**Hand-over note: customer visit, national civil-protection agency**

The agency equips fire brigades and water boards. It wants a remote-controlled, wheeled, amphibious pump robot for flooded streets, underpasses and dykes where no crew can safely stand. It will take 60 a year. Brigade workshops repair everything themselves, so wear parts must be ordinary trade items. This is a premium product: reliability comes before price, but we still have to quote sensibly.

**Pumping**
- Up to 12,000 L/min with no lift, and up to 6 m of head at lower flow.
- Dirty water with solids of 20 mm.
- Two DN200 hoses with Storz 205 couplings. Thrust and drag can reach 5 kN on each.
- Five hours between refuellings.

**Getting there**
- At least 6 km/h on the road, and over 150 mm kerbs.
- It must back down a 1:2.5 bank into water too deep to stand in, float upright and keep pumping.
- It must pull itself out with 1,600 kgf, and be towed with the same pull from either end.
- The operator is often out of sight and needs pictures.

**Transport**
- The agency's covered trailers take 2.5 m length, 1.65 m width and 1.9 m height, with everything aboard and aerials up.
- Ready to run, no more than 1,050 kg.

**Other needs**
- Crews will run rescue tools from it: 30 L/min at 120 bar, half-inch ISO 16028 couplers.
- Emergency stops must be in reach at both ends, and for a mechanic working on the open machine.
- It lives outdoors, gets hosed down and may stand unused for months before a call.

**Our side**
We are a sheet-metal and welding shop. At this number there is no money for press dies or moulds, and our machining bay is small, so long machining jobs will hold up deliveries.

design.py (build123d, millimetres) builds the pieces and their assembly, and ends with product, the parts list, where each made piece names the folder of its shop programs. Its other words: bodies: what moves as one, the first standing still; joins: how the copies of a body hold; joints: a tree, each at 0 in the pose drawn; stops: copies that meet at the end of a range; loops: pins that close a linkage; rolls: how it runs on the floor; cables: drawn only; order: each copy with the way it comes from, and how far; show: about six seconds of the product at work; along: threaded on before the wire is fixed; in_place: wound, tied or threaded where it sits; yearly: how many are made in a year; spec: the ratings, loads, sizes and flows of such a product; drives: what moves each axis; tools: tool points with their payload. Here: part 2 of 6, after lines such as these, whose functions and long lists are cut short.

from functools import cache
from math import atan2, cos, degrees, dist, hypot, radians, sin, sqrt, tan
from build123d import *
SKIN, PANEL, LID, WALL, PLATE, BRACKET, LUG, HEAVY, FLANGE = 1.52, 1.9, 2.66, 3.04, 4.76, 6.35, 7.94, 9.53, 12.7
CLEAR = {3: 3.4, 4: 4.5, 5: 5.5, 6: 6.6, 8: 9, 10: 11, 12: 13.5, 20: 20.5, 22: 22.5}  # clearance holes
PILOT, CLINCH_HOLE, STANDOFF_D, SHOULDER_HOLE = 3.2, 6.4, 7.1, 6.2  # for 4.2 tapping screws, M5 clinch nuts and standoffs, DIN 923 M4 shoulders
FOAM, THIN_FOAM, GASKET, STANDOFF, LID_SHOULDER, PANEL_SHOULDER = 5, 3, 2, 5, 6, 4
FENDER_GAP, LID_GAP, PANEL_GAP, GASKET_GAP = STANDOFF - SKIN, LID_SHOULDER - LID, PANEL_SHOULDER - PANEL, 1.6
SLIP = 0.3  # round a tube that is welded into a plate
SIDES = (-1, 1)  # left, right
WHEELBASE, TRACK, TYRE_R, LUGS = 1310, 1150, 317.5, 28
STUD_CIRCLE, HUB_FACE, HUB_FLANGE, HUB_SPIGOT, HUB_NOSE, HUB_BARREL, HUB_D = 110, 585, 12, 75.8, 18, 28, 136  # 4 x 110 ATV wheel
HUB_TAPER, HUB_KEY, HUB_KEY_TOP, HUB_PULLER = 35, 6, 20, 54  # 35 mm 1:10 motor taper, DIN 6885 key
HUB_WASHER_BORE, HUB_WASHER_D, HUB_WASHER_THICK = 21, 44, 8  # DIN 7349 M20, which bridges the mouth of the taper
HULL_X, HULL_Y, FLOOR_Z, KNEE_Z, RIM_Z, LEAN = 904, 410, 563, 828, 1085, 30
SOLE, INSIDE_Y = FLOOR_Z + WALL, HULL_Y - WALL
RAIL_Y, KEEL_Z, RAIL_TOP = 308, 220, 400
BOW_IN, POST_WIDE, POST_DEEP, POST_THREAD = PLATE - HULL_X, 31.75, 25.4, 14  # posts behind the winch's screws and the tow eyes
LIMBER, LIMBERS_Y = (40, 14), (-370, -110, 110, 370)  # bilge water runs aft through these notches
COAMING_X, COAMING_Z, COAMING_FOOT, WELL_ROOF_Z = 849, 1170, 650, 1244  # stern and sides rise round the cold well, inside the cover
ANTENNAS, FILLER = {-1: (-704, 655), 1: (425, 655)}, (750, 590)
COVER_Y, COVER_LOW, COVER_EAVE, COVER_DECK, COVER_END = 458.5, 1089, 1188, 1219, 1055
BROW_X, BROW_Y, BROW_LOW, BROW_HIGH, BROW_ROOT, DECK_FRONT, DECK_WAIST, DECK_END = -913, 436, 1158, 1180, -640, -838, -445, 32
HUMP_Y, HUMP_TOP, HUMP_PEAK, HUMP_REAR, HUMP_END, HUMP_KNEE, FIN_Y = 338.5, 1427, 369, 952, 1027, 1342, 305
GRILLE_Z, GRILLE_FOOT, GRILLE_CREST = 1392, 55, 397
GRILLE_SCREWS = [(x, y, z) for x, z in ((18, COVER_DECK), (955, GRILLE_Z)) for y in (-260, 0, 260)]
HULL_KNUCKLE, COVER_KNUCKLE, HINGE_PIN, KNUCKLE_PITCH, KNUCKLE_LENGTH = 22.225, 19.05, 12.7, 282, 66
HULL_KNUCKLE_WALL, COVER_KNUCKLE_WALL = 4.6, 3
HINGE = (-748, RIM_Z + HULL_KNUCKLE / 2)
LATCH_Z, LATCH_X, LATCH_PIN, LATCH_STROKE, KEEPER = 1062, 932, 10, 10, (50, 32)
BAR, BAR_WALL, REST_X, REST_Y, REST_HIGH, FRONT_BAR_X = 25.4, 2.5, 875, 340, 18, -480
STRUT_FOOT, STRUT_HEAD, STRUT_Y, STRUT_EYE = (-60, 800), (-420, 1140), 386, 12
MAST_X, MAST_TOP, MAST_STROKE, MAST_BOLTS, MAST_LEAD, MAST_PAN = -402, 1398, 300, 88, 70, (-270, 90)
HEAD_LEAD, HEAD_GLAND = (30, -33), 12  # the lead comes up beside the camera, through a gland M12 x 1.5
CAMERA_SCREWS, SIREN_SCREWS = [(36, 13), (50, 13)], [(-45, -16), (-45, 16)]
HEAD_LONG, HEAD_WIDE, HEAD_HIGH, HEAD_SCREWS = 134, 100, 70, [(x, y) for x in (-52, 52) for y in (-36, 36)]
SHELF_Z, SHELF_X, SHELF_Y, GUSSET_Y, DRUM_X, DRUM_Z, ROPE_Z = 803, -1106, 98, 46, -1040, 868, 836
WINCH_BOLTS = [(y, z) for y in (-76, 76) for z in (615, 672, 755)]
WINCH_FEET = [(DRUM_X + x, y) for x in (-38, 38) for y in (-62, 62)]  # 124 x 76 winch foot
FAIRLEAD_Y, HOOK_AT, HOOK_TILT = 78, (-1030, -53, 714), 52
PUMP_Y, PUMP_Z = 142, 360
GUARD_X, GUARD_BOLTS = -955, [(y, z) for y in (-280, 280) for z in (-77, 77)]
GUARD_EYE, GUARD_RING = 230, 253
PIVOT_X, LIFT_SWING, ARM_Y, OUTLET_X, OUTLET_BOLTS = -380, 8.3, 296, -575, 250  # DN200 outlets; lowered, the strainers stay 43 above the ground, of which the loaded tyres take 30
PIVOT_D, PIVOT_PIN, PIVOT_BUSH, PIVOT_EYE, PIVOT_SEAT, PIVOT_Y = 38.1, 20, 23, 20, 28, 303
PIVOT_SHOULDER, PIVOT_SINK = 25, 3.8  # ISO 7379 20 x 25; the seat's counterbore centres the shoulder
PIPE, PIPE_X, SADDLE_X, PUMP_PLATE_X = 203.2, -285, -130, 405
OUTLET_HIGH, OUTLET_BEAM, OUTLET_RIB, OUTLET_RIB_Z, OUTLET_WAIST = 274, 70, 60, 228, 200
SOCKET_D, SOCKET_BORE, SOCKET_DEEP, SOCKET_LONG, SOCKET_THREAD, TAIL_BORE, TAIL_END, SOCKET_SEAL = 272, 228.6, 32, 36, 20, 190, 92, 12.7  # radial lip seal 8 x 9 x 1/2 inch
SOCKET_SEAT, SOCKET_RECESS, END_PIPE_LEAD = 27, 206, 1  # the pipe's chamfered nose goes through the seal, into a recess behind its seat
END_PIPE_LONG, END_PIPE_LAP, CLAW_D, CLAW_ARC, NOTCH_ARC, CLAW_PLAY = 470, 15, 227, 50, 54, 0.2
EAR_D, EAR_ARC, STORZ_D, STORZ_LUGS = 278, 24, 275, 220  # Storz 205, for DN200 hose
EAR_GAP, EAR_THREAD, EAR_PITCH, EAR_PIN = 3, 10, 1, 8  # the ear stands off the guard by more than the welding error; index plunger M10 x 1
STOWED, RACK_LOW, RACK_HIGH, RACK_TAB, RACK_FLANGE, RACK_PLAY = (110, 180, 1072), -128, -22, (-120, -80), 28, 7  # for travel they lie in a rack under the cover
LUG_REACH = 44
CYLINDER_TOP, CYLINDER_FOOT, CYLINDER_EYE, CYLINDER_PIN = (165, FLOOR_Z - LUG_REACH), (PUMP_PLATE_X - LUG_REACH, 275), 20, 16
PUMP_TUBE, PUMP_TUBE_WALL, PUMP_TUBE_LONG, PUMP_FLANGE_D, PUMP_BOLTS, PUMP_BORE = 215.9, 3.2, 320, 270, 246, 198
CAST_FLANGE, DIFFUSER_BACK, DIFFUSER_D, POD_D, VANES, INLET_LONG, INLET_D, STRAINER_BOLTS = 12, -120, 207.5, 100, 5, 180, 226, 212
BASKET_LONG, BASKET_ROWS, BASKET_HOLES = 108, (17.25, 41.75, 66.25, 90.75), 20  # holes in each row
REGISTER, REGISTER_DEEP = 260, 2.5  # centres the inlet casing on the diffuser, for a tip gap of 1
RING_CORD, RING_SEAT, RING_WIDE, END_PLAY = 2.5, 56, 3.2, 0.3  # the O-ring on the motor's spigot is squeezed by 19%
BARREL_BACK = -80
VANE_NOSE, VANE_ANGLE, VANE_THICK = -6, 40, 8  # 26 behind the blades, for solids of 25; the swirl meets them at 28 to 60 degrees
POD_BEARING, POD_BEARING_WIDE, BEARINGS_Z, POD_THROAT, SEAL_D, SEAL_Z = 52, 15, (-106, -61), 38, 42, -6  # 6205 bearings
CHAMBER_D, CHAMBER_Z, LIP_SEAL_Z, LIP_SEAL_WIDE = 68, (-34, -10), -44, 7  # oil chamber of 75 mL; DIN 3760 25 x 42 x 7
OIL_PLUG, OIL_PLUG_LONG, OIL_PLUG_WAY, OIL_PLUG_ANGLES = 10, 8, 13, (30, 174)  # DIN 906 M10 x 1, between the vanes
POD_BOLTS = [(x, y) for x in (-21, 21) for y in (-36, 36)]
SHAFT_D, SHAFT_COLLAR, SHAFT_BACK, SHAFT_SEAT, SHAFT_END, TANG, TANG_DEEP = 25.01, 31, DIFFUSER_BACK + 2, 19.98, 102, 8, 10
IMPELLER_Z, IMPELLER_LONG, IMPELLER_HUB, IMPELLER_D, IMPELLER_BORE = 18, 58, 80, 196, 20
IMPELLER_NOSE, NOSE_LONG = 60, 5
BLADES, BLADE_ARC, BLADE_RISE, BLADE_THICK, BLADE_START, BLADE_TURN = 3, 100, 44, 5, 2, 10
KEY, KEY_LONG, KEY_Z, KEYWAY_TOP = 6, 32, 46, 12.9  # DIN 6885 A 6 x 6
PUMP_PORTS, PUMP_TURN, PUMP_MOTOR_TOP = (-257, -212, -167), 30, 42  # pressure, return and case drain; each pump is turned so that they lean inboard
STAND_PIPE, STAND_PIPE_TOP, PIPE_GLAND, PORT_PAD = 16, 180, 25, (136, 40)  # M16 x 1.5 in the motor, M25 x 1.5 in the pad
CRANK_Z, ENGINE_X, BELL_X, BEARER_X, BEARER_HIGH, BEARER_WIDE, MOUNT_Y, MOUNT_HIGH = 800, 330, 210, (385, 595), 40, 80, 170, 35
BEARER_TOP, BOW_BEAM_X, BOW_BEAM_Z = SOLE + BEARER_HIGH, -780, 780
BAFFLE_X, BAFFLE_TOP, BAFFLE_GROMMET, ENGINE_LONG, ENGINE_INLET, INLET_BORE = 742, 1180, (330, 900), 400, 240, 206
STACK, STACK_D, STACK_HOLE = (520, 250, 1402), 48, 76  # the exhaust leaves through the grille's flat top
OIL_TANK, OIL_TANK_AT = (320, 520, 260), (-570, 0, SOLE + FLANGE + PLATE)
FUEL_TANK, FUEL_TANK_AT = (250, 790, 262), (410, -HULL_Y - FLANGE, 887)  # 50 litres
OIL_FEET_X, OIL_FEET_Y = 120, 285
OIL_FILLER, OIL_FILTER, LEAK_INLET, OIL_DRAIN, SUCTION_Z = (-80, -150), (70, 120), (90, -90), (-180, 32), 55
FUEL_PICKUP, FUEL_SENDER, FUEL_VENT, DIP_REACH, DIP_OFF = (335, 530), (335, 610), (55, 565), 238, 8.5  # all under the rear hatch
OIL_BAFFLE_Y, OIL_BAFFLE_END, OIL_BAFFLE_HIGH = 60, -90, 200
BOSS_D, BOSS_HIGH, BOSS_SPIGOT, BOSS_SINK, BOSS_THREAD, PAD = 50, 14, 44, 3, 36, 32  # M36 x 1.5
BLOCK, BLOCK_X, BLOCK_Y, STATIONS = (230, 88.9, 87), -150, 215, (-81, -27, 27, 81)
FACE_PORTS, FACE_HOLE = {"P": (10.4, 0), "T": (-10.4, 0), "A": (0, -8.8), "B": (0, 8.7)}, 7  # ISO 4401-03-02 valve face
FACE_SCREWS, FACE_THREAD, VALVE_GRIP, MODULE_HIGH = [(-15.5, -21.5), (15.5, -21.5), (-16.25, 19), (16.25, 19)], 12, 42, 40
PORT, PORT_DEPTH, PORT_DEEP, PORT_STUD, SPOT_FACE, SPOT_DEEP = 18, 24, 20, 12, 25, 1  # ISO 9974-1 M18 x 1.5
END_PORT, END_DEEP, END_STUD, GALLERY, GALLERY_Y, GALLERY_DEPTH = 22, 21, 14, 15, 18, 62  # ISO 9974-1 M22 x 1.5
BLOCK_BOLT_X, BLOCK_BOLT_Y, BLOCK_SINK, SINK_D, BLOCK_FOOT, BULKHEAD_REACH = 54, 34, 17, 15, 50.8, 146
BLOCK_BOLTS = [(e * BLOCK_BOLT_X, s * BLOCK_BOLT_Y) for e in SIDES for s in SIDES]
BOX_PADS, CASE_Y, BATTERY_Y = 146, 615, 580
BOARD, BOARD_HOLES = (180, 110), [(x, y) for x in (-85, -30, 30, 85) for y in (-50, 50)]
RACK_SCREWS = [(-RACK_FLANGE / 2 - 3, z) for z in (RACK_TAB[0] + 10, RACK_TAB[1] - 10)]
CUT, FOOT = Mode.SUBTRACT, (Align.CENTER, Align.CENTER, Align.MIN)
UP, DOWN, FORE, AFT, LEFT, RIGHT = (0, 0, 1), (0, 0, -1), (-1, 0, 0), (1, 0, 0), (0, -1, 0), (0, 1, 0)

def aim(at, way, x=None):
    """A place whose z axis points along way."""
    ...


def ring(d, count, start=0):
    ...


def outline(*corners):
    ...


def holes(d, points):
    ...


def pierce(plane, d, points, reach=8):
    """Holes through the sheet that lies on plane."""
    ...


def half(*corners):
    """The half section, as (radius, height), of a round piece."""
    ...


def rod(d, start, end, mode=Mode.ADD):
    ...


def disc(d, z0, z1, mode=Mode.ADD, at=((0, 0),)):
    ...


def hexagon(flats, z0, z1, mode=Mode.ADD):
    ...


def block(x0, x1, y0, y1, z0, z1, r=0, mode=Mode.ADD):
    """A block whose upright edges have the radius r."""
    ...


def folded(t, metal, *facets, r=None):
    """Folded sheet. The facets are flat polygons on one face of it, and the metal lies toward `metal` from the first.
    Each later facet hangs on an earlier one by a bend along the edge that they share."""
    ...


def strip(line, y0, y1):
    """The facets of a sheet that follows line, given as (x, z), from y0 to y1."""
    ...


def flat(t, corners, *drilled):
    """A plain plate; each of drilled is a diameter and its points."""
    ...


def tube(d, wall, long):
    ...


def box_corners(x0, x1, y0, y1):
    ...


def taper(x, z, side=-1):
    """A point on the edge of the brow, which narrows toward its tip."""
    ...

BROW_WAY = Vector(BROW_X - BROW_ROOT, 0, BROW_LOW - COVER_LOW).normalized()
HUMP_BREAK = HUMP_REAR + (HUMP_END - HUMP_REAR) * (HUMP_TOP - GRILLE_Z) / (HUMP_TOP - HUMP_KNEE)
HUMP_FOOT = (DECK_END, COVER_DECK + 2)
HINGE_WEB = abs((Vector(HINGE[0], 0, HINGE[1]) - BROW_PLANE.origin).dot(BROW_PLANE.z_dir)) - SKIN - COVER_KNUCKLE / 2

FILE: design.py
def make_fin_cheek():
    return flat(SKIN, [HUMP_FOOT, (80, HUMP_FOOT[1]), (GRILLE_CREST + 5, GRILLE_Z - 8), (HUMP_BREAK, GRILLE_Z - 8), (HUMP_BREAK, GRILLE_Z), (HUMP_REAR, HUMP_TOP), (HUMP_PEAK, HUMP_TOP)])


def make_hump_back():
    wall, slope = strip([(HUMP_END, COVER_EAVE), (HUMP_END, HUMP_KNEE), (HUMP_BREAK, GRILLE_Z)], -HUMP_Y, HUMP_Y)
    knee, up = Vector(HUMP_END, HUMP_KNEE), Vector(HUMP_BREAK - HUMP_END, GRILLE_Z - HUMP_KNEE).normalized()
    tip, out = knee + up * 44, Vector(up.Y, -up.X) * 6
    with BuildPart() as back:
        add(folded(SKIN, AFT, wall, slope, *strip([(HUMP_BREAK, GRILLE_Z), (935, GRILLE_Z)], 3 - FIN_Y, FIN_Y - 3)))
        with BuildSketch(*[Plane.XZ.offset(y - 6) for y in range(-294, 295, 42)]):  # slots that run over the knee
            outline((HUMP_END - 6, WELL_ROOF_Z + 8), (HUMP_END + 6, WELL_ROOF_Z + 8), knee + Vector(6, 3), tip + out, tip - out, knee - Vector(6, 3))
        extrude(amount=12, mode=CUT)
        pierce(Plane.XY.offset(GRILLE_Z), CLINCH_HOLE, [p[:2] for p in GRILLE_SCREWS[3:]])
    return back.part


def make_cover_tail():
    with BuildPart() as tail:
        add(folded(SKIN, AFT, *strip([(COVER_END, COVER_LOW), (COVER_END, COVER_EAVE), (HUMP_END + SKIN, COVER_EAVE)], -COVER_Y, COVER_Y)))
    return tail.part


def make_grille():
    foot, crest = Vector(GRILLE_FOOT, 0, COVER_DECK + SKIN), Vector(GRILLE_CREST, 0, GRILLE_Z + SKIN)
    way = (crest - foot).normalized()
    with BuildPart() as grille:
        add(folded(SKIN, UP, *strip([(5, foot.Z), (foot.X, foot.Z), (crest.X, crest.Z), (HUMP_BREAK - 5, crest.Z)], 2.5 - FIN_Y, FIN_Y - 2.5)))
        with BuildSketch(Plane(foot, way, way.cross(Vector(RIGHT)))):
            with Locations(*[(180, y) for y in range(-273, 274, 42)]):
                SlotOverall(300, 10)
        extrude(amount=3, both=True, mode=CUT)
        with BuildSketch(Plane.XY.offset(crest.Z)):
            with Locations(*[(735, y) for y in range(-273, 274, 42)]):
                SlotOverall(330, 10)
            with Locations(STACK[:2]):
                Circle(STACK_HOLE / 2)
        extrude(amount=SKIN, mode=CUT)
        for x, y, z in GRILLE_SCREWS:
            pierce(Plane.XY.offset(z), CLEAR[5], [(x, y)])
    return grille.part


def square_tube(reach):
    with BuildPart() as bar:
        with BuildSketch():
            RectangleRounded(BAR, BAR, 4)
            RectangleRounded(BAR - 2 * BAR_WALL, BAR - 2 * BAR_WALL, 4 - BAR_WALL, mode=CUT)
        extrude(amount=reach, both=True)
    return bar.part


def make_cover_bar():
    return square_tube(COVER_Y)


HINGE_BAR_AT = Pos(HINGE[0], 0, HINGE[1]) * aim((0, 0, 0), RIGHT, BROW_WAY) * Pos(0, COVER_KNUCKLE / 2 + HINGE_WEB + SKIN + BAR / 2)
HINGE_BAR_REACH, HINGE_BAR_MITRE = taper(HINGE_BAR_AT.position.X, 0, 1)[1] - 0.3, (COVER_Y - BROW_Y) / (BROW_ROOT - BROW_X) * BROW_WAY.X


def make_hinge_bar():
    """Lies on the brow right over the hinge's webs, and takes the struts' 730 N to the cover's sides at about 75 MPa."""
    with BuildPart() as bar:
        add(square_tube(COVER_Y))
        with BuildSketch(Plane.XZ):
            outline(*[(e * BAR, s * (HINGE_BAR_REACH + e * BAR * HINGE_BAR_MITRE)) for e, s in ((-1, -1), (1, -1), (1, 1), (-1, 1))])
        extrude(amount=BAR, both=True, mode=Mode.INTERSECT)
    return bar.part


def make_well_roof():
    """Keeps rain and the hump's hot air out of the cold well, and leaves the air a way over the coaming."""
    x = BAFFLE_X - 10
    with BuildPart() as roof:
        add(folded(SKIN, FORE, *strip([(x, COVER_EAVE), (x, WELL_ROOF_Z), (HUMP_END, WELL_ROOF_Z)], -HUMP_Y, HUMP_Y)))
    return roof.part


def make_mast_doubler():
    return flat(BRACKET, box_corners(FRONT_BAR_X + BAR / 2 - MAST_X, 95, -90, 90), (58, [(0, 0)]), (16, [(MAST_LEAD, 0)]), (6, ring(MAST_BOLTS, 4, 45)))


def make_strut_lug():
    x, (u, z) = FRONT_BAR_X + BAR / 2, STRUT_HEAD
    return flat(LUG, [(x, COVER_DECK - 4), (x, COVER_DECK - BAR), (u - 16, z - 16), (u + 16, z - 16), (u + 16, z + 16), (x + 25, COVER_DECK - 4)], (8, [STRUT_HEAD]))


def make_latch_tab():
    """Hangs from the cover's rear bar behind the stern wall."""
    top = RIM_Z + REST_HIGH + BAR
    with BuildPart() as tab:
        add(folded(PLATE, UP, *strip([(REST_X - BAR / 2, top), (LATCH_X, top), (LATCH_X, LATCH_Z - 24)], -30, 30)))
        pierce(Plane.YZ.offset(LATCH_X), CLEAR[20], [(0, LATCH_Z)])
    return tab.part


STRUT_BOSS, STRUT_BOSS_D = INSIDE_Y - STRUT_Y - STRUT_EYE / 2, 31.75


def make_strut_boss():
    return tube(STRUT_BOSS_D, STRUT_BOSS_D / 2 - 4, STRUT_BOSS)


def make_hull_knuckle():
    with BuildPart() as knuckle:
        add(tube(HULL_KNUCKLE, HULL_KNUCKLE_WALL, KNUCKLE_LENGTH))
        rod(6, (0, 0, KNUCKLE_LENGTH / 2), (HULL_KNUCKLE, 0, KNUCKLE_LENGTH / 2), CUT)  # set screw
    return knuckle.part


COVER_KNUCKLE_LONG = KNUCKLE_PITCH - KNUCKLE_LENGTH - 2


def make_cover_knuckle():
    return tube(COVER_KNUCKLE, COVER_KNUCKLE_WALL, COVER_KNUCKLE_LONG)


def make_hinge_web():
    return flat(WALL, box_corners(-100, 100, 0, HINGE_WEB))


HINGE_LONG = 2 * KNUCKLE_PITCH + KNUCKLE_LENGTH


def make_hinge_pin():
    with BuildPart() as pin:
        disc(HINGE_PIN, 0, HINGE_LONG)
    return pin.part


def make_head_shell():
    """The mast's head, open below, with two columns of slots for the siren."""
    a, b = HEAD_LONG / 2, HEAD_WIDE / 2
    with BuildPart() as shell:
        block(-a, a, -b, b, 0, HEAD_HIGH, 10)
        chamfer(shell.edges().group_by(Axis.Z)[-1], 7)
        block(3 - a, a - 3, 3 - b, b - 3, 0, HEAD_HIGH - 8, 7, CUT)
        block(12 - a, a - 12, 12 - b, b - 12, 0, HEAD_HIGH - 3, 7, CUT)
        disc(12, 0, HEAD_HIGH - 3, at=HEAD_SCREWS)
        disc(3.3, 0, 14, CUT, HEAD_SCREWS)
        with BuildSketch(Plane.YZ.offset(-a)):
            with Locations(*[(y, z) for y in (-20, 20) for z in range(10, 59, 8)]):
                SlotOverall(26, 3)
        extrude(amount=4, mode=CUT)
        rod(22, (a - 4, 0, 30), (a, 0, 30), CUT)  # the camera's window; the mast turns it to bow or stern
    return shell.part


def make_head_base():
    with BuildPart() as base:
        block(-HEAD_LONG / 2, HEAD_LONG / 2, -HEAD_WIDE / 2, HEAD_WIDE / 2, -4, 0, 10)
        disc(54, -22, -4)
        disc(40.4, -22, -4, CUT)
        disc(CLEAR[4], -4, 0, CUT, HEAD_SCREWS + CAMERA_SCREWS + SIREN_SCREWS)
        disc(CLEAR[6], -4, 0, CUT, [(-10, 0), (10, 0)])
        disc(HEAD_GLAND + 0.5, -4, 0, CUT, [HEAD_LEAD])
    return base.part


# ---- Winch bracket and hose guard

def make_winch_plate():
    return flat(HEAVY, box_corners(-SHELF_Y, SHELF_Y, 575, SHELF_Z), (CLEAR[10], WINCH_BOLTS))


def make_winch_shelf():
    with BuildPart() as shelf:
        add(folded(BRACKET, DOWN, *strip([(-HULL_X - HEAVY, SHELF_Z), (SHELF_X, SHELF_Z), (SHELF_X, 872)], -SHELF_Y, SHELF_Y)))
        pierce(Plane.XY.offset(SHELF_Z), CLEAR[8], WINCH_FEET)
        pierce(Plane.YZ.offset(SHELF_X), CLEAR[8], [(s * FAIRLEAD_Y, ROPE_Z + 4) for s in SIDES])
        with BuildSketch(Plane.YZ.offset(SHELF_X)):
            with Locations((0, ROPE_Z + 4)):
                SlotOverall(96, 22)
        extrude(amount=-BRACKET, mode=CUT)
    return shelf.part


def make_winch_gusset():
    x, z = -HULL_X - HEAVY, SHELF_Z - BRACKET
    return flat(BRACKET, [(x, z), (SHELF_X + 9, z), (SHELF_X + 9, z - 8), (x - 8, 577), (x, 577)], (50, [(-999, 724)]))


def make_hose_guard():
    """Each eye passes an end pipe's claws and carries its pads; the top one of its six small holes takes the pipe's plunger."""
    eyes = [(s * PUMP_Y, 0) for s in SIDES]
    with BuildPart() as guard:
        with BuildSketch():
            RectangleRounded(600, 188, 8)
            Rectangle(2 * PUMP_Y, 256)
            with Locations(*eyes):
                Circle(138)
            holes(GUARD_EYE, eyes)
            for s in SIDES:
                with Locations(*[Pos(s * (PUMP_Y + GUARD_EYE / 2 * cos(radians(a))), GUARD_EYE / 2 * sin(radians(a))) * Rot(0, 0, s * a) for a in (120, 180, 240)]):
                    Rectangle(14, 26, mode=CUT)
                Polygon((-9, s * 32), (9, s * 32), (24, s * 72), (50, s * 108), (-50, s * 108), (-24, s * 72), align=None, mode=CUT)
            holes(5.5, [(y + u, v) for y, _ in eyes for u, v in ring(GUARD_RING, 6, 30)])
            holes(CLEAR[10], GUARD_BOLTS)
        extrude(amount=PLATE)
    return guard.part


def make_guard_arm():
    """The left one; turned over, it is the right one."""
    line = [(GUARD_X, -262), (GUARD_X, -RAIL_Y), (-820, -RAIL_Y)]
    with BuildPart() as arm:
        add(folded(PLATE, AFT, *[[(*a, -92), (*b, -92), (*b, 92), (*a, 92)] for a, b in zip(line, line[1:])]))
        pierce(Plane.YZ.offset(GUARD_X), CLEAR[10], GUARD_BOLTS[:2])
    return arm.part


# ---- Wheels

def make_hub():
    """z = 0 is the face that the rim lies on."""
    back, taper_out = -HUB_FLANGE - HUB_BARREL, HUB_TAPER - (HUB_FLANGE + HUB_BARREL + HUB_NOSE) / 10
    with BuildPart() as hub:
        revolve(half(*HUB_OUTSIDE, (taper_out / 2, HUB_NOSE), (HUB_TAPER / 2, back)), Axis.Z)
        block(0, HUB_KEY_TOP, -HUB_KEY / 2, HUB_KEY / 2, back, HUB_NOSE, mode=CUT)
        disc(10, -HUB_FLANGE, 0, CUT, ring(STUD_CIRCLE, 4))
        disc(6, HUB_NOSE - 12, HUB_NOSE, CUT, ring(HUB_PULLER, 6, 30))
    return hub.part


HUB_OUTSIDE = [(31, -HUB_FLANGE - HUB_BARREL), (32, 1 - HUB_FLANGE - HUB_BARREL), (32, -HUB_FLANGE - 4), (36, -HUB_FLANGE), (HUB_D / 2, -HUB_FLANGE), (HUB_D / 2, 0),
               (HUB_SPIGOT / 2, 0), (HUB_SPIGOT / 2, HUB_NOSE - 1), (HUB_SPIGOT / 2 - 1, HUB_NOSE)]
RIM_SEAT, RIM_PAD = HUB_FACE - TRACK / 2, 19


def make_rim():
    """8 inch deep-dish alloy rim, about the tyre's middle."""
    with BuildPart() as rim:
        revolve(half((38, RIM_SEAT), (68, RIM_SEAT), (72, 26), (98, 63), (98, 73), (70, 36), (62, 29), (44, 29), (42, 32), (38, 32)), Axis.Z)
        with BuildSketch():
            with PolarLocations(88, 8, 22.5):
                RectangleRounded(44, 30, 11)
            with PolarLocations(88, 8):
                RectangleRounded(28, 19, 7)
        extrude(amount=80, mode=CUT)
        lip = [(96, 62), (97, 88), (101, 92), (114, 92), (115, 94), (117, 94), (117, 84), (101.6, 82), (101.6, 62)]
        revolve(half((93, 50), *lip, (97, 48), (97, -48), *[(r, -z) for r, z in lip[::-1]], (93, -50)), Axis.Z)
        with BuildSketch(Plane.XY.offset(92)):
            for k in range(8):
                SlotArc(Edge.make_circle(108, start_angle=45 * k - 12, end_angle=45 * k + 12), 5)
        extrude(amount=-3, mode=CUT)
        disc(24, RIM_SEAT + RIM_PAD, 45, CUT, ring(STUD_CIRCLE, 4))
        disc(10.5, 0, 45, CUT, ring(STUD_CIRCLE, 4))
    return rim.part


def make_tyre():
    """25 x 11-8 flotation tyre with chevron lugs."""
    stations = [((299, 0), (TYRE_R, 0), 0), ((298, 24), (316, 26), 2.5), ((292, 55), (308, 61), 9), ((276, 84), (291, 95), 15.5), ((253, 106), (262, 119), 19), ((226, 118), (228, 125.5), 20)]
    sections = []
    for (r0, w0), (r1, w1), sweep in [((a[0], -a[1]), (b[0], -b[1]), c) for a, b, c in stations[:0:-1]] + stations:
        sections.append(Rot(0, 0, -sweep) * Wire.make_polygon([(r0, -17, w0), (r0, 17, w0), (r1, 8, w1), (r1, -8, w1)]))
    lug = Solid.make_loft(sections)
    with BuildPart() as tyre:
        with BuildSketch(Plane.XZ):
            with BuildLine() as wall:
                ThreePointArc((304, 0), (300, 45), (287, 79))
                ThreePointArc((287, 79), (262, 108), (228, 122))
                Polyline((228, 122), (227, 126), (222, 126), (221, 124))
                ThreePointArc((221, 124), (195, 125), (170, 121))
                Polyline((170, 121), (168, 122.5), (165, 120))
                ThreePointArc((165, 120), (138, 108), (119, 90))
                Polyline((119, 90), (117, 84), (101.6, 82), (101.6, 68), (118, 72))
                ThreePointArc((118, 72), (190, 116), (260, 99))
                ThreePointArc((260, 99), (287, 55), (295, 0))
                mirror(about=Plane.XZ)
            make_face()
        revolve(axis=Axis.Z)
        with PolarLocations(0, LUGS):
            add(lug, clean=False)
    return tyre.part


# ---- Intake cradle

PIPES = [(s * PUMP_Y, 0) for s in SIDES]


def round_pipes(d, count, start):
    return [(y + u, v) for y, _ in PIPES for u, v in ring(d, count, start)]


def pipe_plate(t, wide, high, bore, *drilled):
    with BuildPart() as plate:
        with BuildSketch():
            RectangleRounded(2 * wide, high, 10)
            holes(bore, PIPES)
            for d, points in drilled:
                holes(d, points)
        extrude(amount=t)
    return plate.part


def sector(inner, outer, arc):
    """Part of a ring, about the x axis."""
    with BuildSketch(mode=Mode.PRIVATE) as part:
        Circle(outer / 2)
        Circle(inner / 2, mode=CUT)
        Polygon((0, 0), (outer, -outer * tan(radians(arc / 2))), (outer, outer * tan(radians(arc / 2))), align=None, mode=Mode.INTERSECT)
    return part.sketch


def make_outlet_plate():
    """The end pipes' claws pass its notches, and bear on its back close to the beam above and the rib below."""
    notch = sector(PIPE, SOCKET_BORE + 1, NOTCH_ARC)
    with BuildPart() as plate:
        add(pipe_plate(LUG, RAIL_Y, OUTLET_HIGH, PIPE + 2, (CLEAR[8], round_pipes(OUTLET_BOLTS, 4, 45))))
        with BuildSketch():
            with Locations(*PIPES):
                with PolarLocations(0, 2):
                    add(notch)
        extrude(amount=LUG, mode=CUT)
    return plate.part


def stiffener(reach, deep):
    """Deepest in the middle; its edge x = 0 runs across the robot."""
    return flat(LUG, [(0, -reach), (deep / 2, -reach), (deep, -OUTLET_WAIST), (deep, OUTLET_WAIST), (deep / 2, reach), (0, reach)])


def make_outlet_beam():
    """Lies on the outlet plate from skirt to skirt. With 5 kN of thrust and drag on each hose it bears about 100 MPa, and so does the rib."""
    return stiffener(INSIDE_Y, OUTLET_BEAM)


def make_outlet_rib():
    return stiffener(RAIL_Y, OUTLET_RIB)


SOCKET_INSIDE = [(SOCKET_BORE / 2 + 1, 0), (SOCKET_BORE / 2, 1), (SOCKET_BORE / 2, SOCKET_SEAT), (SOCKET_RECESS / 2, SOCKET_SEAT), (SOCKET_RECESS / 2, SOCKET_DEEP), (TAIL_BORE / 2, SOCKET_DEEP)]


def make_outlet_coupling():
    """The socket for an end pipe, with room for its claws, a seat for the lip seal, and a tail for the duct; z = 0 lies on the outlet plate's back."""
    with BuildPart() as coupling:
        revolve(half(*SOCKET_INSIDE, (TAIL_BORE / 2, TAIL_END), (PIPE / 2 - 1, TAIL_END), (PIPE / 2, TAIL_END - 3), (PIPE / 2, SOCKET_LONG), (SOCKET_D / 2, SOCKET_LONG), (SOCKET_D / 2, 0)), Axis.Z)
        disc(8, 0, SOCKET_THREAD, CUT, ring(OUTLET_BOLTS, 4, 45))
    return coupling.part


def make_end_pipe():
    with BuildPart() as length:
        add(tube(PIPE, PUMP_TUBE_WALL, END_PIPE_LONG))
        chamfer(length.faces().sort_by(Axis.Z)[0].outer_wire().edges(), END_PIPE_LEAD)
    return length.part


def make_pipe_claw():
    """Two lock an end pipe behind the outlet plate; three more are its pads in the guard's eye."""
    with BuildPart() as claw:
        extrude(sector(PIPE, CLAW_D, CLAW_ARC), amount=HEAVY)
    return claw.part


def make_pipe_ear():
    with BuildPart() as ear:
        extrude(sector(PIPE, EAR_D, EAR_ARC), amount=HEAVY)
        disc(EAR_THREAD, 0, HEAVY, CUT, [(GUARD_RING / 2, 0)])
    return ear.part


def make_pipe_rack():
    """Screwed across the hull, about the height of the stowed pipes' axes; their claws keep them from sliding, and the shut cover from jumping out."""
    (low, high), top, foot = RACK_TAB, STOWED[1] + PIPE / 2 + 14, INSIDE_Y - 20
    right = [(foot, RACK_LOW), (foot, low), (INSIDE_Y, low), (INSIDE_Y, high), (top + 30, high), (top, RACK_HIGH)]
    web = [(0, y, z) for y, z in right + [(-y, z) for y, z in right[::-1]]]
    tabs = [[(x, s * INSIDE_Y, z) for x, z in box_corners(-RACK_FLANGE, 0, low, high)] for s in SIDES]
    with BuildPart() as rack:
        add(folded(PANEL, FORE, web, *tabs, [(x, y, RACK_LOW) for x, y in box_corners(-RACK_FLANGE, 0, -foot, foot)]))
        pierce(Plane.YZ, PIPE, [(s * STOWED[1], 0) for s in SIDES])
        for s in SIDES:
            pierce(Plane.XZ.offset(s * INSIDE_Y), CLEAR[5], RACK_SCREWS)
    return rack.part


def make_saddle():
    return pipe_plate(PLATE, ARM_Y, 244, PIPE + SLIP)


def make_pump_plate():
    return pipe_plate(HEAVY, ARM_Y, 276, PUMP_BORE, (8, round_pipes(PUMP_BOLTS, 6, 30)))


def make_cradle_arm():
    """About its pivot."""
    long = PUMP_PLATE_X + HEAVY - PIVOT_X
    with BuildPart() as arm:
        with BuildSketch():
            outline((0, -32), (200, -48), (long, -48), (long, 48), (200, 48), (0, 32))
            Circle(32)
            holes(PIVOT_D + SLIP, [(0, 0)])
            holes(50, [(x, 0) for x in range(340, 671, 110)])
        extrude(amount=BRACKET)
    return arm.part


def make_cradle_pipe():
    return tube(PIPE, PANEL, PUMP_PLATE_X - PIPE_X)


def bush(d, bore, long):
    with BuildPart() as turned:
        revolve(half((bore / 2, 0), (d / 2, 0), (d / 2, long), (bore / 2 + 0.5, long), (bore / 2, long - 0.5)), Axis.Z)
    return turned.part


def make_pivot_eye():
    """Slides through the rail, is set 0.6 off the cradle's arm with a gauge bar, welded, and then reamed in line."""
    return bush(PIVOT_D, PIVOT_BUSH, PIVOT_EYE)


def make_pivot_seat():
    """Both seats are tapped and counterbored in line after the cradle is welded."""
    with BuildPart() as seat:
        add(tube(PIVOT_D, (PIVOT_D - 16) / 2, PIVOT_SEAT))
        disc(PIVOT_PIN, 0, PIVOT_SINK, CUT)
    return seat.part


def make_cylinder_lug():
    """About its pin; its foot lies at +x."""
    with BuildPart() as lug:
        with BuildSketch():
            outline((0, -22), (LUG_REACH, -32), (LUG_REACH, 32), (0, 22))
            Circle(22)
            holes(CYLINDER_PIN + 0.2, [(0, 0)])
        extrude(amount=LUG)
    return lug.part


LUG_IN = CYLINDER_EYE / 2 + 0.5
PIN_GRIP = 2 * (LUG_IN + LUG) + 0.4
CLIP_GROOVE, CLIP_THICK, CLIP_SLOT, PIN_HEAD, PIN_HEAD_HIGH, PIN_LONG = 12, 1.3, 1.5, 21, 4, 43  # DIN 6799 12
PIN_D = CYLINDER_PIN - 0.06


def make_cylinder_pin():
    """z = 0 is under its head."""
    r, a, b = PIN_D / 2, -PIN_GRIP, -PIN_GRIP - CLIP_SLOT
    with BuildPart() as pin:
        revolve(half((0, PIN_HEAD_HIGH), (PIN_HEAD / 2, PIN_HEAD_HIGH), (PIN_HEAD / 2, 0), (r, 0), (r, a), (CLIP_GROOVE / 2, a), (CLIP_GROOVE / 2, b), (r, b), (r, 1 - PIN_LONG), (r - 1, -PIN_LONG), (0, -PIN_LONG)), Axis.Z)
    return pin.part

# ---- Water pump: z runs toward the intake, from the face that the diffuser's flange lies on

def make_pump_tube():
    with BuildPart() as casing:
        with Locations((0, 0, -PUMP_TUBE_LONG - GASKET_GAP)):
            add(tube(PUMP_TUBE, PUMP_TUBE_WALL, PUMP_TUBE_LONG))
        for z in PUMP_PORTS:
            rod(PIPE_GLAND, (0, 0, z), (PUMP_TUBE, 0, z), CUT)
    return casing.part


PAD_HOLES = [(z - PUMP_PORTS[1], 0) for z in PUMP_PORTS]


def make_port_pad():
    """Welded all round on the pump's tube; its glands seal the motor's three stand pipes."""
    with BuildPart() as pad:
        with BuildSketch():
            RectangleRounded(*PORT_PAD, 8)
            holes(PIPE_GLAND, PAD_HOLES)
        extrude(amount=HEAVY)
    return pad.part


PUMP_HOLES = ring(PUMP_BOLTS, 6, PUMP_TURN)


def pump_ring(t, bore):
    with BuildPart() as flange:
        disc(PUMP_FLANGE_D, 0, t)
        disc(bore, 0, t, CUT)
        disc(CLEAR[8], 0, t, CUT, PUMP_HOLES)
    return flange.part


def make_pump_flange():
    return pump_ring(HEAVY, PUMP_TUBE + SLIP)


def make_pump_gasket():
    return pump_ring(GASKET, DIFFUSER_D + 3)


def diffuser_body(stock=0):
    """Barrel, pod and guide vanes; with stock, as they are cast. The vanes meet the swirl and turn it along the axis."""
    top, back, inner, outer, edge = CAST_FLANGE + stock, DIFFUSER_BACK - stock, PUMP_BORE / 2 - 2, DIFFUSER_D / 2 + stock, PUMP_FLANGE_D / 2 + stock
    lean, nose_z, tail_z = stock / 2, VANE_NOSE - VANE_THICK / 2, BARREL_BACK + VANE_THICK
    camber = (nose_z - tail_z) / sin(radians(VANE_ANGLE))
    with BuildPart() as body:
        revolve(half((inner, top), (edge + lean / 3, top), (edge, -stock), (outer + lean, -stock), (outer, BARREL_BACK), (inner, BARREL_BACK)), Axis.Z)
        revolve(half((0, top), (POD_D / 2, top), (POD_D / 2, back), (0, back)), Axis.Z)
        with BuildSketch(Plane.YZ.offset(POD_D / 2 - 12)):
            SlotArc(Edge.make_circle(camber, start_angle=0, end_angle=VANE_ANGLE).moved(Pos(7 - camber, tail_z)), VANE_THICK)
        vane = extrude(amount=inner + 13 - POD_D / 2, mode=Mode.PRIVATE)
        with PolarLocations(0, VANES):
            add(vane)
        fillet([e for e in body.edges() if e.geom_type not in (GeomType.LINE, GeomType.CIRCLE)], 2.5)
        if stock:
            fillet([e for e in body.edges().filter_by(GeomType.CIRCLE) if abs(e.radius - outer - lean) < 0.01], 3)
    return body.part


POD_INSIDE = [(SEAL_D / 2 + 1, CAST_FLANGE), (SEAL_D / 2, CAST_FLANGE - 2), (SEAL_D / 2, SEAL_Z), (POD_THROAT / 2, SEAL_Z), (POD_THROAT / 2, LIP_SEAL_Z + LIP_SEAL_WIDE),
              (SEAL_D / 2, LIP_SEAL_Z + LIP_SEAL_WIDE), (SEAL_D / 2, LIP_SEAL_Z - 0.5), (SEAL_D / 2 + 0.5, BEARINGS_Z[1] + POD_BEARING_WIDE),
              (POD_BEARING / 2, BEARINGS_Z[1] + POD_BEARING_WIDE), (POD_BEARING / 2, DIFFUSER_BACK + RING_WIDE + 0.4), (POD_BEARING / 2 + 0.4, DIFFUSER_BACK + RING_WIDE),
              (RING_SEAT / 2, DIFFUSER_BACK + RING_WIDE), (RING_SEAT / 2, DIFFUSER_BACK + 0.4), (RING_SEAT / 2 + 0.4, DIFFUSER_BACK)]
STEP_R, STEP_Z = REGISTER / 2 - 0.05, CAST_FLANGE - REGISTER_DEEP - 0.5
FLANGE_STEP = [(STEP_R - 0.5, CAST_FLANGE), (STEP_R, CAST_FLANGE - 0.5), (STEP_R, STEP_Z), (PUMP_FLANGE_D / 2, STEP_Z)]
CASING_RECESS = [(REGISTER / 2 + 0.5, -REGISTER_DEEP), (REGISTER / 2, 0.5 - REGISTER_DEEP), (REGISTER / 2, 0), (PUMP_BORE / 2, 0)]


OIL_PLUGS = [aim((0, 0, sum(CHAMBER_Z) / 2), (cos(radians(a)), sin(radians(a)), 0), UP) for a in OIL_PLUG_ANGLES]


def make_diffuser():
    """The mechanical seal's faces run in the oil of the chamber behind them, so the pump may run dry; a lip seal keeps that oil, and any water in it, from the bearings.
    The chamber is filled to 80% with white oil, and checked for water once a year, with the inlet casing off."""
    with BuildPart() as diffuser:
        add(diffuser_body())
        revolve(half((0, CAST_FLANGE), *POD_INSIDE, (0, DIFFUSER_BACK)), Axis.Z, mode=CUT)
        disc(CHAMBER_D, *CHAMBER_Z, CUT)
        with Locations(*OIL_PLUGS):
            Cylinder(OIL_PLUG / 2, POD_D / 2 + 1, align=FOOT, mode=CUT)
        with Locations(*[p * Pos(0, 0, PUMP_BORE / 2 - 6) for p in OIL_PLUGS]):  # the way in for drill, tap and key; the pump's tube covers it
            Cylinder(OIL_PLUG_WAY / 2, DIFFUSER_D, align=FOOT, mode=CUT)
        revolve(half(*FLANGE_STEP, (PUMP_FLANGE_D, STEP_Z), (PUMP_FLANGE_D, CAST_FLANGE)), Axis.Z, mode=CUT)
        disc(CLEAR[8], 0, CAST_FLANGE, CUT, PUMP_HOLES)
        disc(6, DIFFUSER_BACK, DIFFUSER_BACK + 16, CUT, POD_BOLTS)
    return diffuser.part


def make_inlet_casing():
    """z = 0 lies on the diffuser. It holds the strainer's basket 123 from the blades, out of a finger's reach."""
    a, b = PUMP_BORE / 2, INLET_D / 2
    with BuildPart() as casing:
        revolve(half(*CASING_RECESS[::-1], (PUMP_FLANGE_D / 2, -REGISTER_DEEP), (PUMP_FLANGE_D / 2, CAST_FLANGE), (b, CAST_FLANGE), (b, INLET_LONG), (a + 1, INLET_LONG), (a, INLET_LONG - 4)), Axis.Z)
        disc(CLEAR[8], 0, CAST_FLANGE, CUT, PUMP_HOLES)
        disc(6, INLET_LONG - 16, INLET_LONG, CUT, ring(STRAINER_BOLTS, 4, 45))
    return casing.part


def make_strainer():
    """Passes solids of 25."""
    with BuildPart() as strainer:
        disc(INLET_D, 0, LID)
        disc(25, 0, LID, CUT, [(0, 0)] + ring(57, 6) + ring(114, 12, 15) + ring(171, 18))
        disc(CLEAR[6], 0, LID, CUT, ring(STRAINER_BOLTS, 4, 45))
    return strainer.part


def make_basket_wall():
    """Rolled from the strainer's sheet, and welded to its edge. Together they have 117 holes, three times those of the strainer alone."""
    with BuildPart() as wall:
        add(tube(INLET_D, LID, BASKET_LONG))
        with Locations(*[aim((x, y, z), (x, y, 0), UP) for k, z in enumerate(BASKET_ROWS) for x, y in ring(200, BASKET_HOLES, 9 * (k % 2))]):
            Cylinder(12.5, 20, align=FOOT, mode=CUT)
    return wall.part


def blade_face(inner, outer, z):
    """The screw surface of one blade, from z up."""
    return Face.make_surface_from_curves(*[Edge.make_helix(BLADE_RISE * 360 / BLADE_ARC, BLADE_RISE, r, (0, 0, z)) for r in (inner, outer)])


def impeller_body(stock=0):
    """With stock, as it is cast: the tips, the back and the nose, by which the lathe grips it, are longer."""
    shoulder, nose_z = IMPELLER_LONG - NOSE_LONG, IMPELLER_LONG + 3 * stock
    with BuildPart() as body:
        revolve(half((0, -stock), (IMPELLER_HUB / 2, -stock), (IMPELLER_HUB / 2, shoulder), (IMPELLER_NOSE / 2, shoulder), (IMPELLER_NOSE / 2, nose_z), (0, nose_z)), Axis.Z)
        fillet(body.edges().filter_by(GeomType.CIRCLE).group_by(Axis.Z)[-2].sort_by(SortBy.RADIUS)[0], 1)
        with PolarLocations(0, BLADES, BLADE_TURN):  # blades of even pitch and thickness
            add(Solid.extrude(blade_face(IMPELLER_HUB / 2 - 5, IMPELLER_D / 2 + stock, BLADE_START), (0, 0, BLADE_THICK)))
        fillet([e for e in body.edges() if e.geom_type != GeomType.CIRCLE and e.length > 60 and abs(hypot(*tuple(e @ 0.5)[:2]) - IMPELLER_HUB / 2) < 0.01], 1.2)
    return body.part


def make_impeller():
    """Bore, back and tips are turned in one chucking; it is then balanced to G6.3 by grinding the hub."""
    with BuildPart() as impeller:
        add(impeller_body())
        disc(IMPELLER_BORE, 0, IMPELLER_LONG, CUT)
        block(0, KEYWAY_TOP, -KEY / 2, KEY / 2, 0, IMPELLER_LONG, mode=CUT)
    return impeller.part


THREAD_Z, KEYSEAT = IMPELLER_Z + IMPELLER_LONG - 1, 6.5
COLLAR_Z = (BEARINGS_Z[0] + POD_BEARING_WIDE, BEARINGS_Z[1])
SHAFT_NOSE = [(6.5, SHAFT_END), (8, SHAFT_END - 1.5), (8, THREAD_Z), (SHAFT_SEAT / 2 - 0.5, THREAD_Z), (SHAFT_SEAT / 2, THREAD_Z - 1), (SHAFT_SEAT / 2, IMPELLER_Z),
              (SHAFT_D / 2 - 0.5, IMPELLER_Z), (SHAFT_D / 2, IMPELLER_Z - 1.5), (SHAFT_D / 2, COLLAR_Z[1]), (SHAFT_COLLAR / 2, COLLAR_Z[1])]
SHAFT_TAIL = [(SHAFT_COLLAR / 2, COLLAR_Z[0]), (SHAFT_D / 2, COLLAR_Z[0]), (SHAFT_D / 2, SHAFT_BACK + 1), (SHAFT_D / 2 - 0.5, SHAFT_BACK)]


def key_body(x0, x1, mode):
    with BuildSketch(Plane.YZ.offset(x0)) as seat:
        with Locations((0, KEY_Z)):
            SlotOverall(KEY_LONG, KEY, rotation=90)
    extrude(seat.sketch, amount=x1 - x0, mode=mode)


def make_pump_shaft():
    with BuildPart() as shaft:
        revolve(half((0, SHAFT_END), *SHAFT_NOSE, *SHAFT_TAIL, (0, SHAFT_BACK)), Axis.Z)
        key_body(KEYSEAT, SHAFT_D, CUT)
        block(-SHAFT_D, SHAFT_D, -TANG / 2, TANG / 2, SHAFT_BACK, SHAFT_BACK + TANG_DEEP, mode=CUT)
    return shaft.part


# ---- Bearers, tanks and valve blocks

def channel(long, *drilled):
    a, b = BEARER_WIDE / 2, long / 2
    with BuildPart() as bearer:
        legs = strip([(-a, 0), (-a, BEARER_HIGH), (a, BEARER_HIGH), (a, 0)], -b, b)
        add(folded(PLATE, DOWN, legs[1], legs[0], legs[2]))
        with BuildSketch(Plane.YZ):
            with Locations(*[(y, 0) for y in LIMBERS_Y]):
                RectangleRounded(LIMBER[0], 2 * LIMBER[1], 6)
        extrude(amount=BEARER_WIDE, both=True, mode=CUT)
        for d, points in drilled:
            pierce(Plane.XY.offset(BEARER_HIGH), d, points)
    return bearer.part


def make_engine_bearer():
    return channel(2 * INSIDE_Y, (CLEAR[10], [(0, s * MOUNT_Y) for s in SIDES]))


def make_floor_beam():
    """Carries the lift cylinder's lugs."""
    return channel(2 * INSIDE_Y)


def make_bow_beam():
    """Takes the winch's pull to the hull's sides."""
    line = [(BOW_IN, BOW_BEAM_Z), (BOW_BEAM_X, BOW_BEAM_Z), (BOW_BEAM_X, BOW_BEAM_Z + 32)]
    with BuildPart() as beam:
        add(folded(PLATE, UP, *strip(line, -INSIDE_Y, INSIDE_Y)))
    return beam.part


def make_valve_foot():
    with BuildPart() as foot:
        Box(POST_DEEP, BLOCK[1], BLOCK_FOOT, align=FOOT)
        disc(8, BLOCK_FOOT - POST_THREAD, BLOCK_FOOT, CUT, [(0, s * BLOCK_BOLT_Y) for s in SIDES])
    return foot.part


def make_tank_foot():
    return flat(PLATE, box_corners(-20, 20, -OIL_FEET_Y - 18, OIL_FEET_Y + 18), (CLEAR[8], [(0, s * OIL_FEET_Y) for s in SIDES]))


def tank_half(size, hood, *bores):
    """A tank is two channels, one across the other: the tray has the bottom and both ends, the hood the top and so many sides."""
    a, b, z0, z1 = size[0] / 2 - PANEL, size[1] / 2 - PANEL, PANEL, size[2] - PANEL
    with BuildPart() as sheet:
        if hood:
            walls = strip([(-a, z0), (-a, z1), (a, z1), (a, z0)], -b, b)
            add(folded(PANEL, UP, walls[1], *walls[::-2][:hood]))
        else:
            add(folded(PANEL, DOWN, [(x, y, z0) for x, y in box_corners(-a, a, -b, b)], *[[(-a, y, z0), (a, y, z0), (a, y, z1), (-a, y, z1)] for y in (-b, b)]))
        for place in bores:
            pierce(Plane(place), BOSS_SPIGOT + SLIP, [(0, 0)])
    return sheet.part


OIL_BOSSES = [aim((*at, OIL_TANK[2]), UP) for at in (OIL_FILLER, OIL_FILTER, LEAK_INLET)] + [aim((OIL_TANK[0] / 2, *at), AFT) for at in ((0, SUCTION_Z), OIL_DRAIN)]
FUEL_BOSSES = [aim((FUEL_TANK[0] / 2, FUEL_TANK_AT[0] - x, y + FUEL_TANK_AT[1]), AFT) for x, y in (FILLER, FUEL_PICKUP, FUEL_SENDER, FUEL_VENT)]  # all in the top


def make_oil_tank_tray():
    return tank_half(OIL_TANK, 0)


def make_oil_tank_hood():
    return tank_half(OIL_TANK, 2, *OIL_BOSSES)


def make_oil_baffle():
    """The returning oil goes round its forward end, and sheds its air before it reaches the strainer."""
    return flat(PANEL, box_corners(OIL_BAFFLE_END, OIL_TANK[0] / 2 - PANEL - 1, PANEL, OIL_BAFFLE_HIGH))


def make_fuel_tank_tray():
    return tank_half(FUEL_TANK, 0)


def make_fuel_tank_hood():
    return tank_half(FUEL_TANK, 1, *FUEL_BOSSES)


def make_fuel_tank_side():
    """A third flange would not clear the brake."""
    return flat(PANEL, box_corners(PANEL - FUEL_TANK[1] / 2, FUEL_TANK[1] / 2 - PANEL, PANEL, FUEL_TANK[2] - PANEL))


def make_tank_boss():
    with BuildPart() as boss:
        revolve(half((BOSS_THREAD / 2, -BOSS_SINK), (BOSS_SPIGOT / 2, -BOSS_SINK), (BOSS_SPIGOT / 2, 0), (BOSS_D / 2, 0), (BOSS_D / 2, BOSS_HIGH), (BOSS_THREAD / 2, BOSS_HIGH)), Axis.Z)
    return boss.part


def make_tapped_pad():
    return flat(FLANGE, box_corners(-PAD / 2, PAD / 2, -PAD / 2, PAD / 2), (8, [(0, 0)]))


GALLERIES = {"P": (GALLERY_Y, BLOCK[2] - GALLERY_DEPTH), "T": (-GALLERY_Y, BLOCK[2] - GALLERY_DEPTH)}
END_PORTS = [((e * BLOCK[0] / 2, *GALLERIES[p]), (e, 0, 0)) for e in SIDES for p in "PT"]
WORK_PORTS = [((x, s * (BLOCK[1] / 2 - SPOT_DEEP), BLOCK[2] - PORT_DEPTH), (0, s, 0)) for s in SIDES for x in STATIONS[:3]]
FEEDS = [((x + FACE_PORTS[p][0], 0, BLOCK[2]), (x + FACE_PORTS[p][0], *GALLERIES[p])) for x in STATIONS for p in "PT"]
WORK_HOLES = [(x, FACE_PORTS[p][1]) for x in STATIONS[:3] for p in "AB"]
VALVE_HOLES = [(x + u, v) for x in STATIONS for u, v in FACE_SCREWS]
WORK_DEEP, CROSS_END = PORT_DEPTH + FACE_HOLE / 2, FACE_PORTS["B"][1]


def make_valve_block():
    """Four ISO 4401-03 valve faces on a pressure and a return gallery: travel, water pump, lift or tools, relief."""
    long, wide, high = BLOCK
    with BuildPart() as manifold:
        Box(long, wide, high, align=FOOT)
        disc(CLEAR[8], 0, high, CUT, BLOCK_BOLTS)
        disc(SINK_D, high - BLOCK_SINK, high, CUT, BLOCK_BOLTS)
        disc(5, high - FACE_THREAD, high, CUT, VALVE_HOLES)
        disc(FACE_HOLE, high - WORK_DEEP, high, CUT, WORK_HOLES)
        for y, z in GALLERIES.values():
            rod(GALLERY, (-long / 2, y, z), (long / 2, y, z), CUT)
        for top, foot in FEEDS:
            rod(FACE_HOLE, tuple(Vector(top) * 2 - Vector(foot)), foot, CUT)
        for at, way in END_PORTS:
            rod(END_PORT, at, tuple(Vector(at) - Vector(way) * END_DEEP), CUT)
        for at, way in WORK_PORTS:
            rod(SPOT_FACE, at, tuple(Vector(at) + Vector(way) * SPOT_DEEP), CUT)
            rod(PORT, at, tuple(Vector(at) - Vector(way) * PORT_DEEP), CUT)
            rod(FACE_HOLE - 0.2, at, (at[0], way[1] * CROSS_END, at[2]), CUT)
    return manifold.part


BATTERY, POSTS, BOX_FLOOR = (242, 175, 190), [(-95, -60), (95, -60)], KEEL_Z + LID


def make_battery_strap():
    a, b, top = BATTERY[0] / 2 + 0.4, BATTERY[1] / 2 + 0.4, BATTERY[2] + LID_GAP
    walls = strip([(-BOX_PADS - 15, FLANGE), (-a, FLANGE), (-a, top), (a, top), (a, FLANGE), (BOX_PADS + 15, FLANGE)], -20, 20)
    cross = [(s * x, s * y, top) for s in SIDES for x, y in ((a, -20), (a, 20), (25, 20), (25, b), (-25, b), (-25, 20))]
    lips = [[(-25, s * b, top), (25, s * b, top), (25, s * b, top - 30), (-25, s * b, top - 30)] for s in SIDES]
    with BuildPart() as strap:
        add(folded(LID, UP, cross, *lips, *[walls[k] for k in (1, 3, 0, 4)]))
        pierce(Plane.XY.offset(FLANGE), CLEAR[8], [(e * BOX_PADS, 0) for e in SIDES])
    return strap.part


def make_strap_pad():
    return flat(FOAM, box_corners(-100, 100, -20, 20))


def make_control_board():
    return flat(1.6, box_corners(-BOARD[0] / 2, BOARD[0] / 2, -BOARD[1] / 2, BOARD[1] / 2), (3.2, BOARD_HOLES))


# ---- Standard fasteners

CAP = {3: (5.5, 2.5), 4: (7, 3), 5: (8.5, 4), 6: (10, 5), 8: (13, 6), 10: (16, 8), 12: (18, 10)}  # head, key
BUTTON = {5: (9.5, 2.75, 3), 6: (10.5, 3.3, 4)}  # head, height, key
NUT = {"ISO4035 M20x1.5": (20, 30, 10, 0), "ISO10511 M20x1.5": (20, 30, 18, 6), "ISO7040 M6": (6, 10, 5.2, 1.8), "ISO7040 M8": (8, 13, 6.8, 2.4), "ISO7040 M10": (10, 16, 8.4, 3), "ISO7040 M16": (16, 24, 14.8, 4.8)}
WASHER = {"ISO7089 M16": (17, 30, 3), "DIN7349 M20": (HUB_WASHER_BORE, HUB_WASHER_D, HUB_WASHER_THICK)}
TAPPING = {4.2: (8, 3.4), 3.5: (6.6, 2.8)}


def shank(d, long):
    return [(0, -long), (d / 2 - 0.5, -long), (d / 2, 0.5 - long), (d / 2, 0)]


@cache
def standard(name):
    kind, size = name.split()
    with BuildPart() as part:
        if name in NUT:
            d, flats, high, collar = NUT[name]
            hexagon(flats, 0, high)
            if collar:
                disc(flats - 1.5, high, high + collar)
            disc(d, 0, high + collar, CUT)
        elif name in WASHER:
            disc(WASHER[name][1], 0, WASHER[name][2])
            disc(WASHER[name][0], 0, WASHER[name][2], CUT)
        elif kind == "CLINCH":
            revolve(half((2.5, -0.9), (CLINCH_HOLE / 2, -0.9), (CLINCH_HOLE / 2, 0), (4.35, 0), (4.35, 2), (2.5, 2)), Axis.Z)
        elif kind == "STANDOFF":
            add(tube(STANDOFF_D, STANDOFF_D / 2 - 2.5, STANDOFF))
        elif kind == "ORING":
            Torus((POD_BEARING + RING_CORD) / 2, RING_CORD / 2)
        elif kind == "DIN6799":
            disc(23, 0, CLIP_THICK)
            disc(CLIP_GROOVE, 0, CLIP_THICK, CUT)
            block(0, 12, -5.2, 5.2, 0, CLIP_THICK, mode=CUT)
        else:
            d, long = (float(v) for v in size.lstrip("M").split("x"))
            if kind == "ISO4762":
                head, key = CAP[d]
                revolve(half(*shank(d, long), (head / 2, 0), (head / 2, 0.9 * d), (head / 2 - 0.1 * d, d), (0, d)), Axis.Z)
                hexagon(key, 0.45 * d, d, CUT)
            elif kind == "ISO7380":
                head, high, key = BUTTON[d]
                revolve(half(*shank(d, long), (head / 2, 0), (head / 2, 0.15 * high), (0.38 * head, 0.65 * high), (0.21 * head, high), (0, high)), Axis.Z)
                hexagon(key, 0.4 * high, high, CUT)
            elif kind == "ISO4026":
                revolve(half(*shank(d, long), (0, 0)), Axis.Z)
                hexagon(d / 2, -2, 0, CUT)
            else:
                head, high = TAPPING[d]
                revolve(half((0, -long), (0.4, -long), (d / 2, 0.8 * d - long), (d / 2, 0), (head / 2, 0), (head / 2, 0.58 * high), (0.33 * head, high), (0, high)), Axis.Z)
                block(-d / 2, d / 2, -0.4, 0.4, high / 2, high, mode=CUT)
                block(-0.4, 0.4, -d / 2, d / 2, high / 2, high, mode=CUT)
    return part.part


def shoulder_screw(d, grip, thread, long, head, high):  # ISO 7379; z = 0 is the shoulder's seat
    with BuildPart() as screw:
        revolve(half(*shank(thread, long), (d / 2 - 0.03, 0), (d / 2 - 0.03, grip), (head / 2, grip), (head / 2, grip + high), (0, grip + high)), Axis.Z)
        hexagon(d / 2, grip + high / 3, grip + high, CUT)
    return screw.part


def make_pivot_screw():
    return shoulder_screw(PIVOT_PIN, PIVOT_SHOULDER, 16, 22, 30, 14)


def make_strut_screw():
    return shoulder_screw(10, STRUT_EYE, 8, 11, 16, 7)


def pan_shoulder_screw(grip):  # DIN 923 M4; z = 0 is the shoulder's seat
    with BuildPart() as screw:
        revolve(half(*shank(4, 5), (2.75, 0), (2.75, grip), (4.25, grip), (4.25, grip + 1.9), (3.75, grip + 2.4), (0, grip + 2.4)), Axis.Z)
        block(-5, 5, -0.5, 0.5, grip + 1.2, grip + 2.4, mode=CUT)
    return screw.part


def make_lid_screw():
    return pan_shoulder_screw(LID_SHOULDER)


def make_panel_screw():
    return pan_shoulder_screw(PANEL_SHOULDER)


def make_fender_screw():
    with BuildPart() as screw:
        revolve(half(*shank(5, 10), (8, 0), (8, 1.2), (4.75, 1.2), (3.6, 3), (2, 4), (0, 4)), Axis.Z)
        hexagon(3, 2, 4, CUT)
    return screw.part


def make_apron_rivet():
    """Its tip keeps the fender's apron off the hull."""
    with BuildPart() as rivet:
        revolve(half(*shank(5, STANDOFF), (4.75, 0), (4.75, 0.5), (3, 2), (0, 2.6)), Axis.Z)
    return rivet.part


def make_blind_nut():
    with BuildPart() as nut:
        revolve(half((2.5, -0.9), (CLINCH_HOLE / 2, -0.9), (CLINCH_HOLE / 2, 0), (4.35, 0), (4.35, 2), (3.6, 3), (3.6, 11), (0, 11), (0, 9), (2.5, 9)), Axis.Z)
    return nut.part


def make_weld_nut():
    with BuildPart() as nut:
        hexagon(17, 0, 8)
        disc(10, 0, 8, CUT)
    return nut.part


LATCH_NOSE = HULL_X + FLANGE + 3 - LATCH_X - PLATE


def make_latch_body():
    """z = 0 lies on the tab, and z points aft."""
    with BuildPart() as body:
        disc(20, LATCH_NOSE, 0)
        hexagon(24, 0, 10)
        disc(LATCH_PIN + 0.1, LATCH_NOSE, 4, CUT)
        disc(7.1, 4, 10, CUT)
    return body.part


def make_latch_pin():
    tip, r = LATCH_NOSE - LATCH_STROKE, LATCH_PIN / 2
    with BuildPart() as pin:
        revolve(half((0, tip), (r - 1, tip), (r, tip + 1), (r, 4 - LATCH_STROKE), (3.5, 4 - LATCH_STROKE), (3.5, 10), (9, 10), (9, 24), (16, 28), (16, 34), (12, 38), (0, 38)), Axis.Z)
    return pin.part


def make_pivot_bush():
    return tube(PIVOT_BUSH + 0.03, (PIVOT_BUSH - PIVOT_PIN) / 2, PIVOT_EYE)


def make_ring_nut():
    return lock_nut(22, 27, 7)
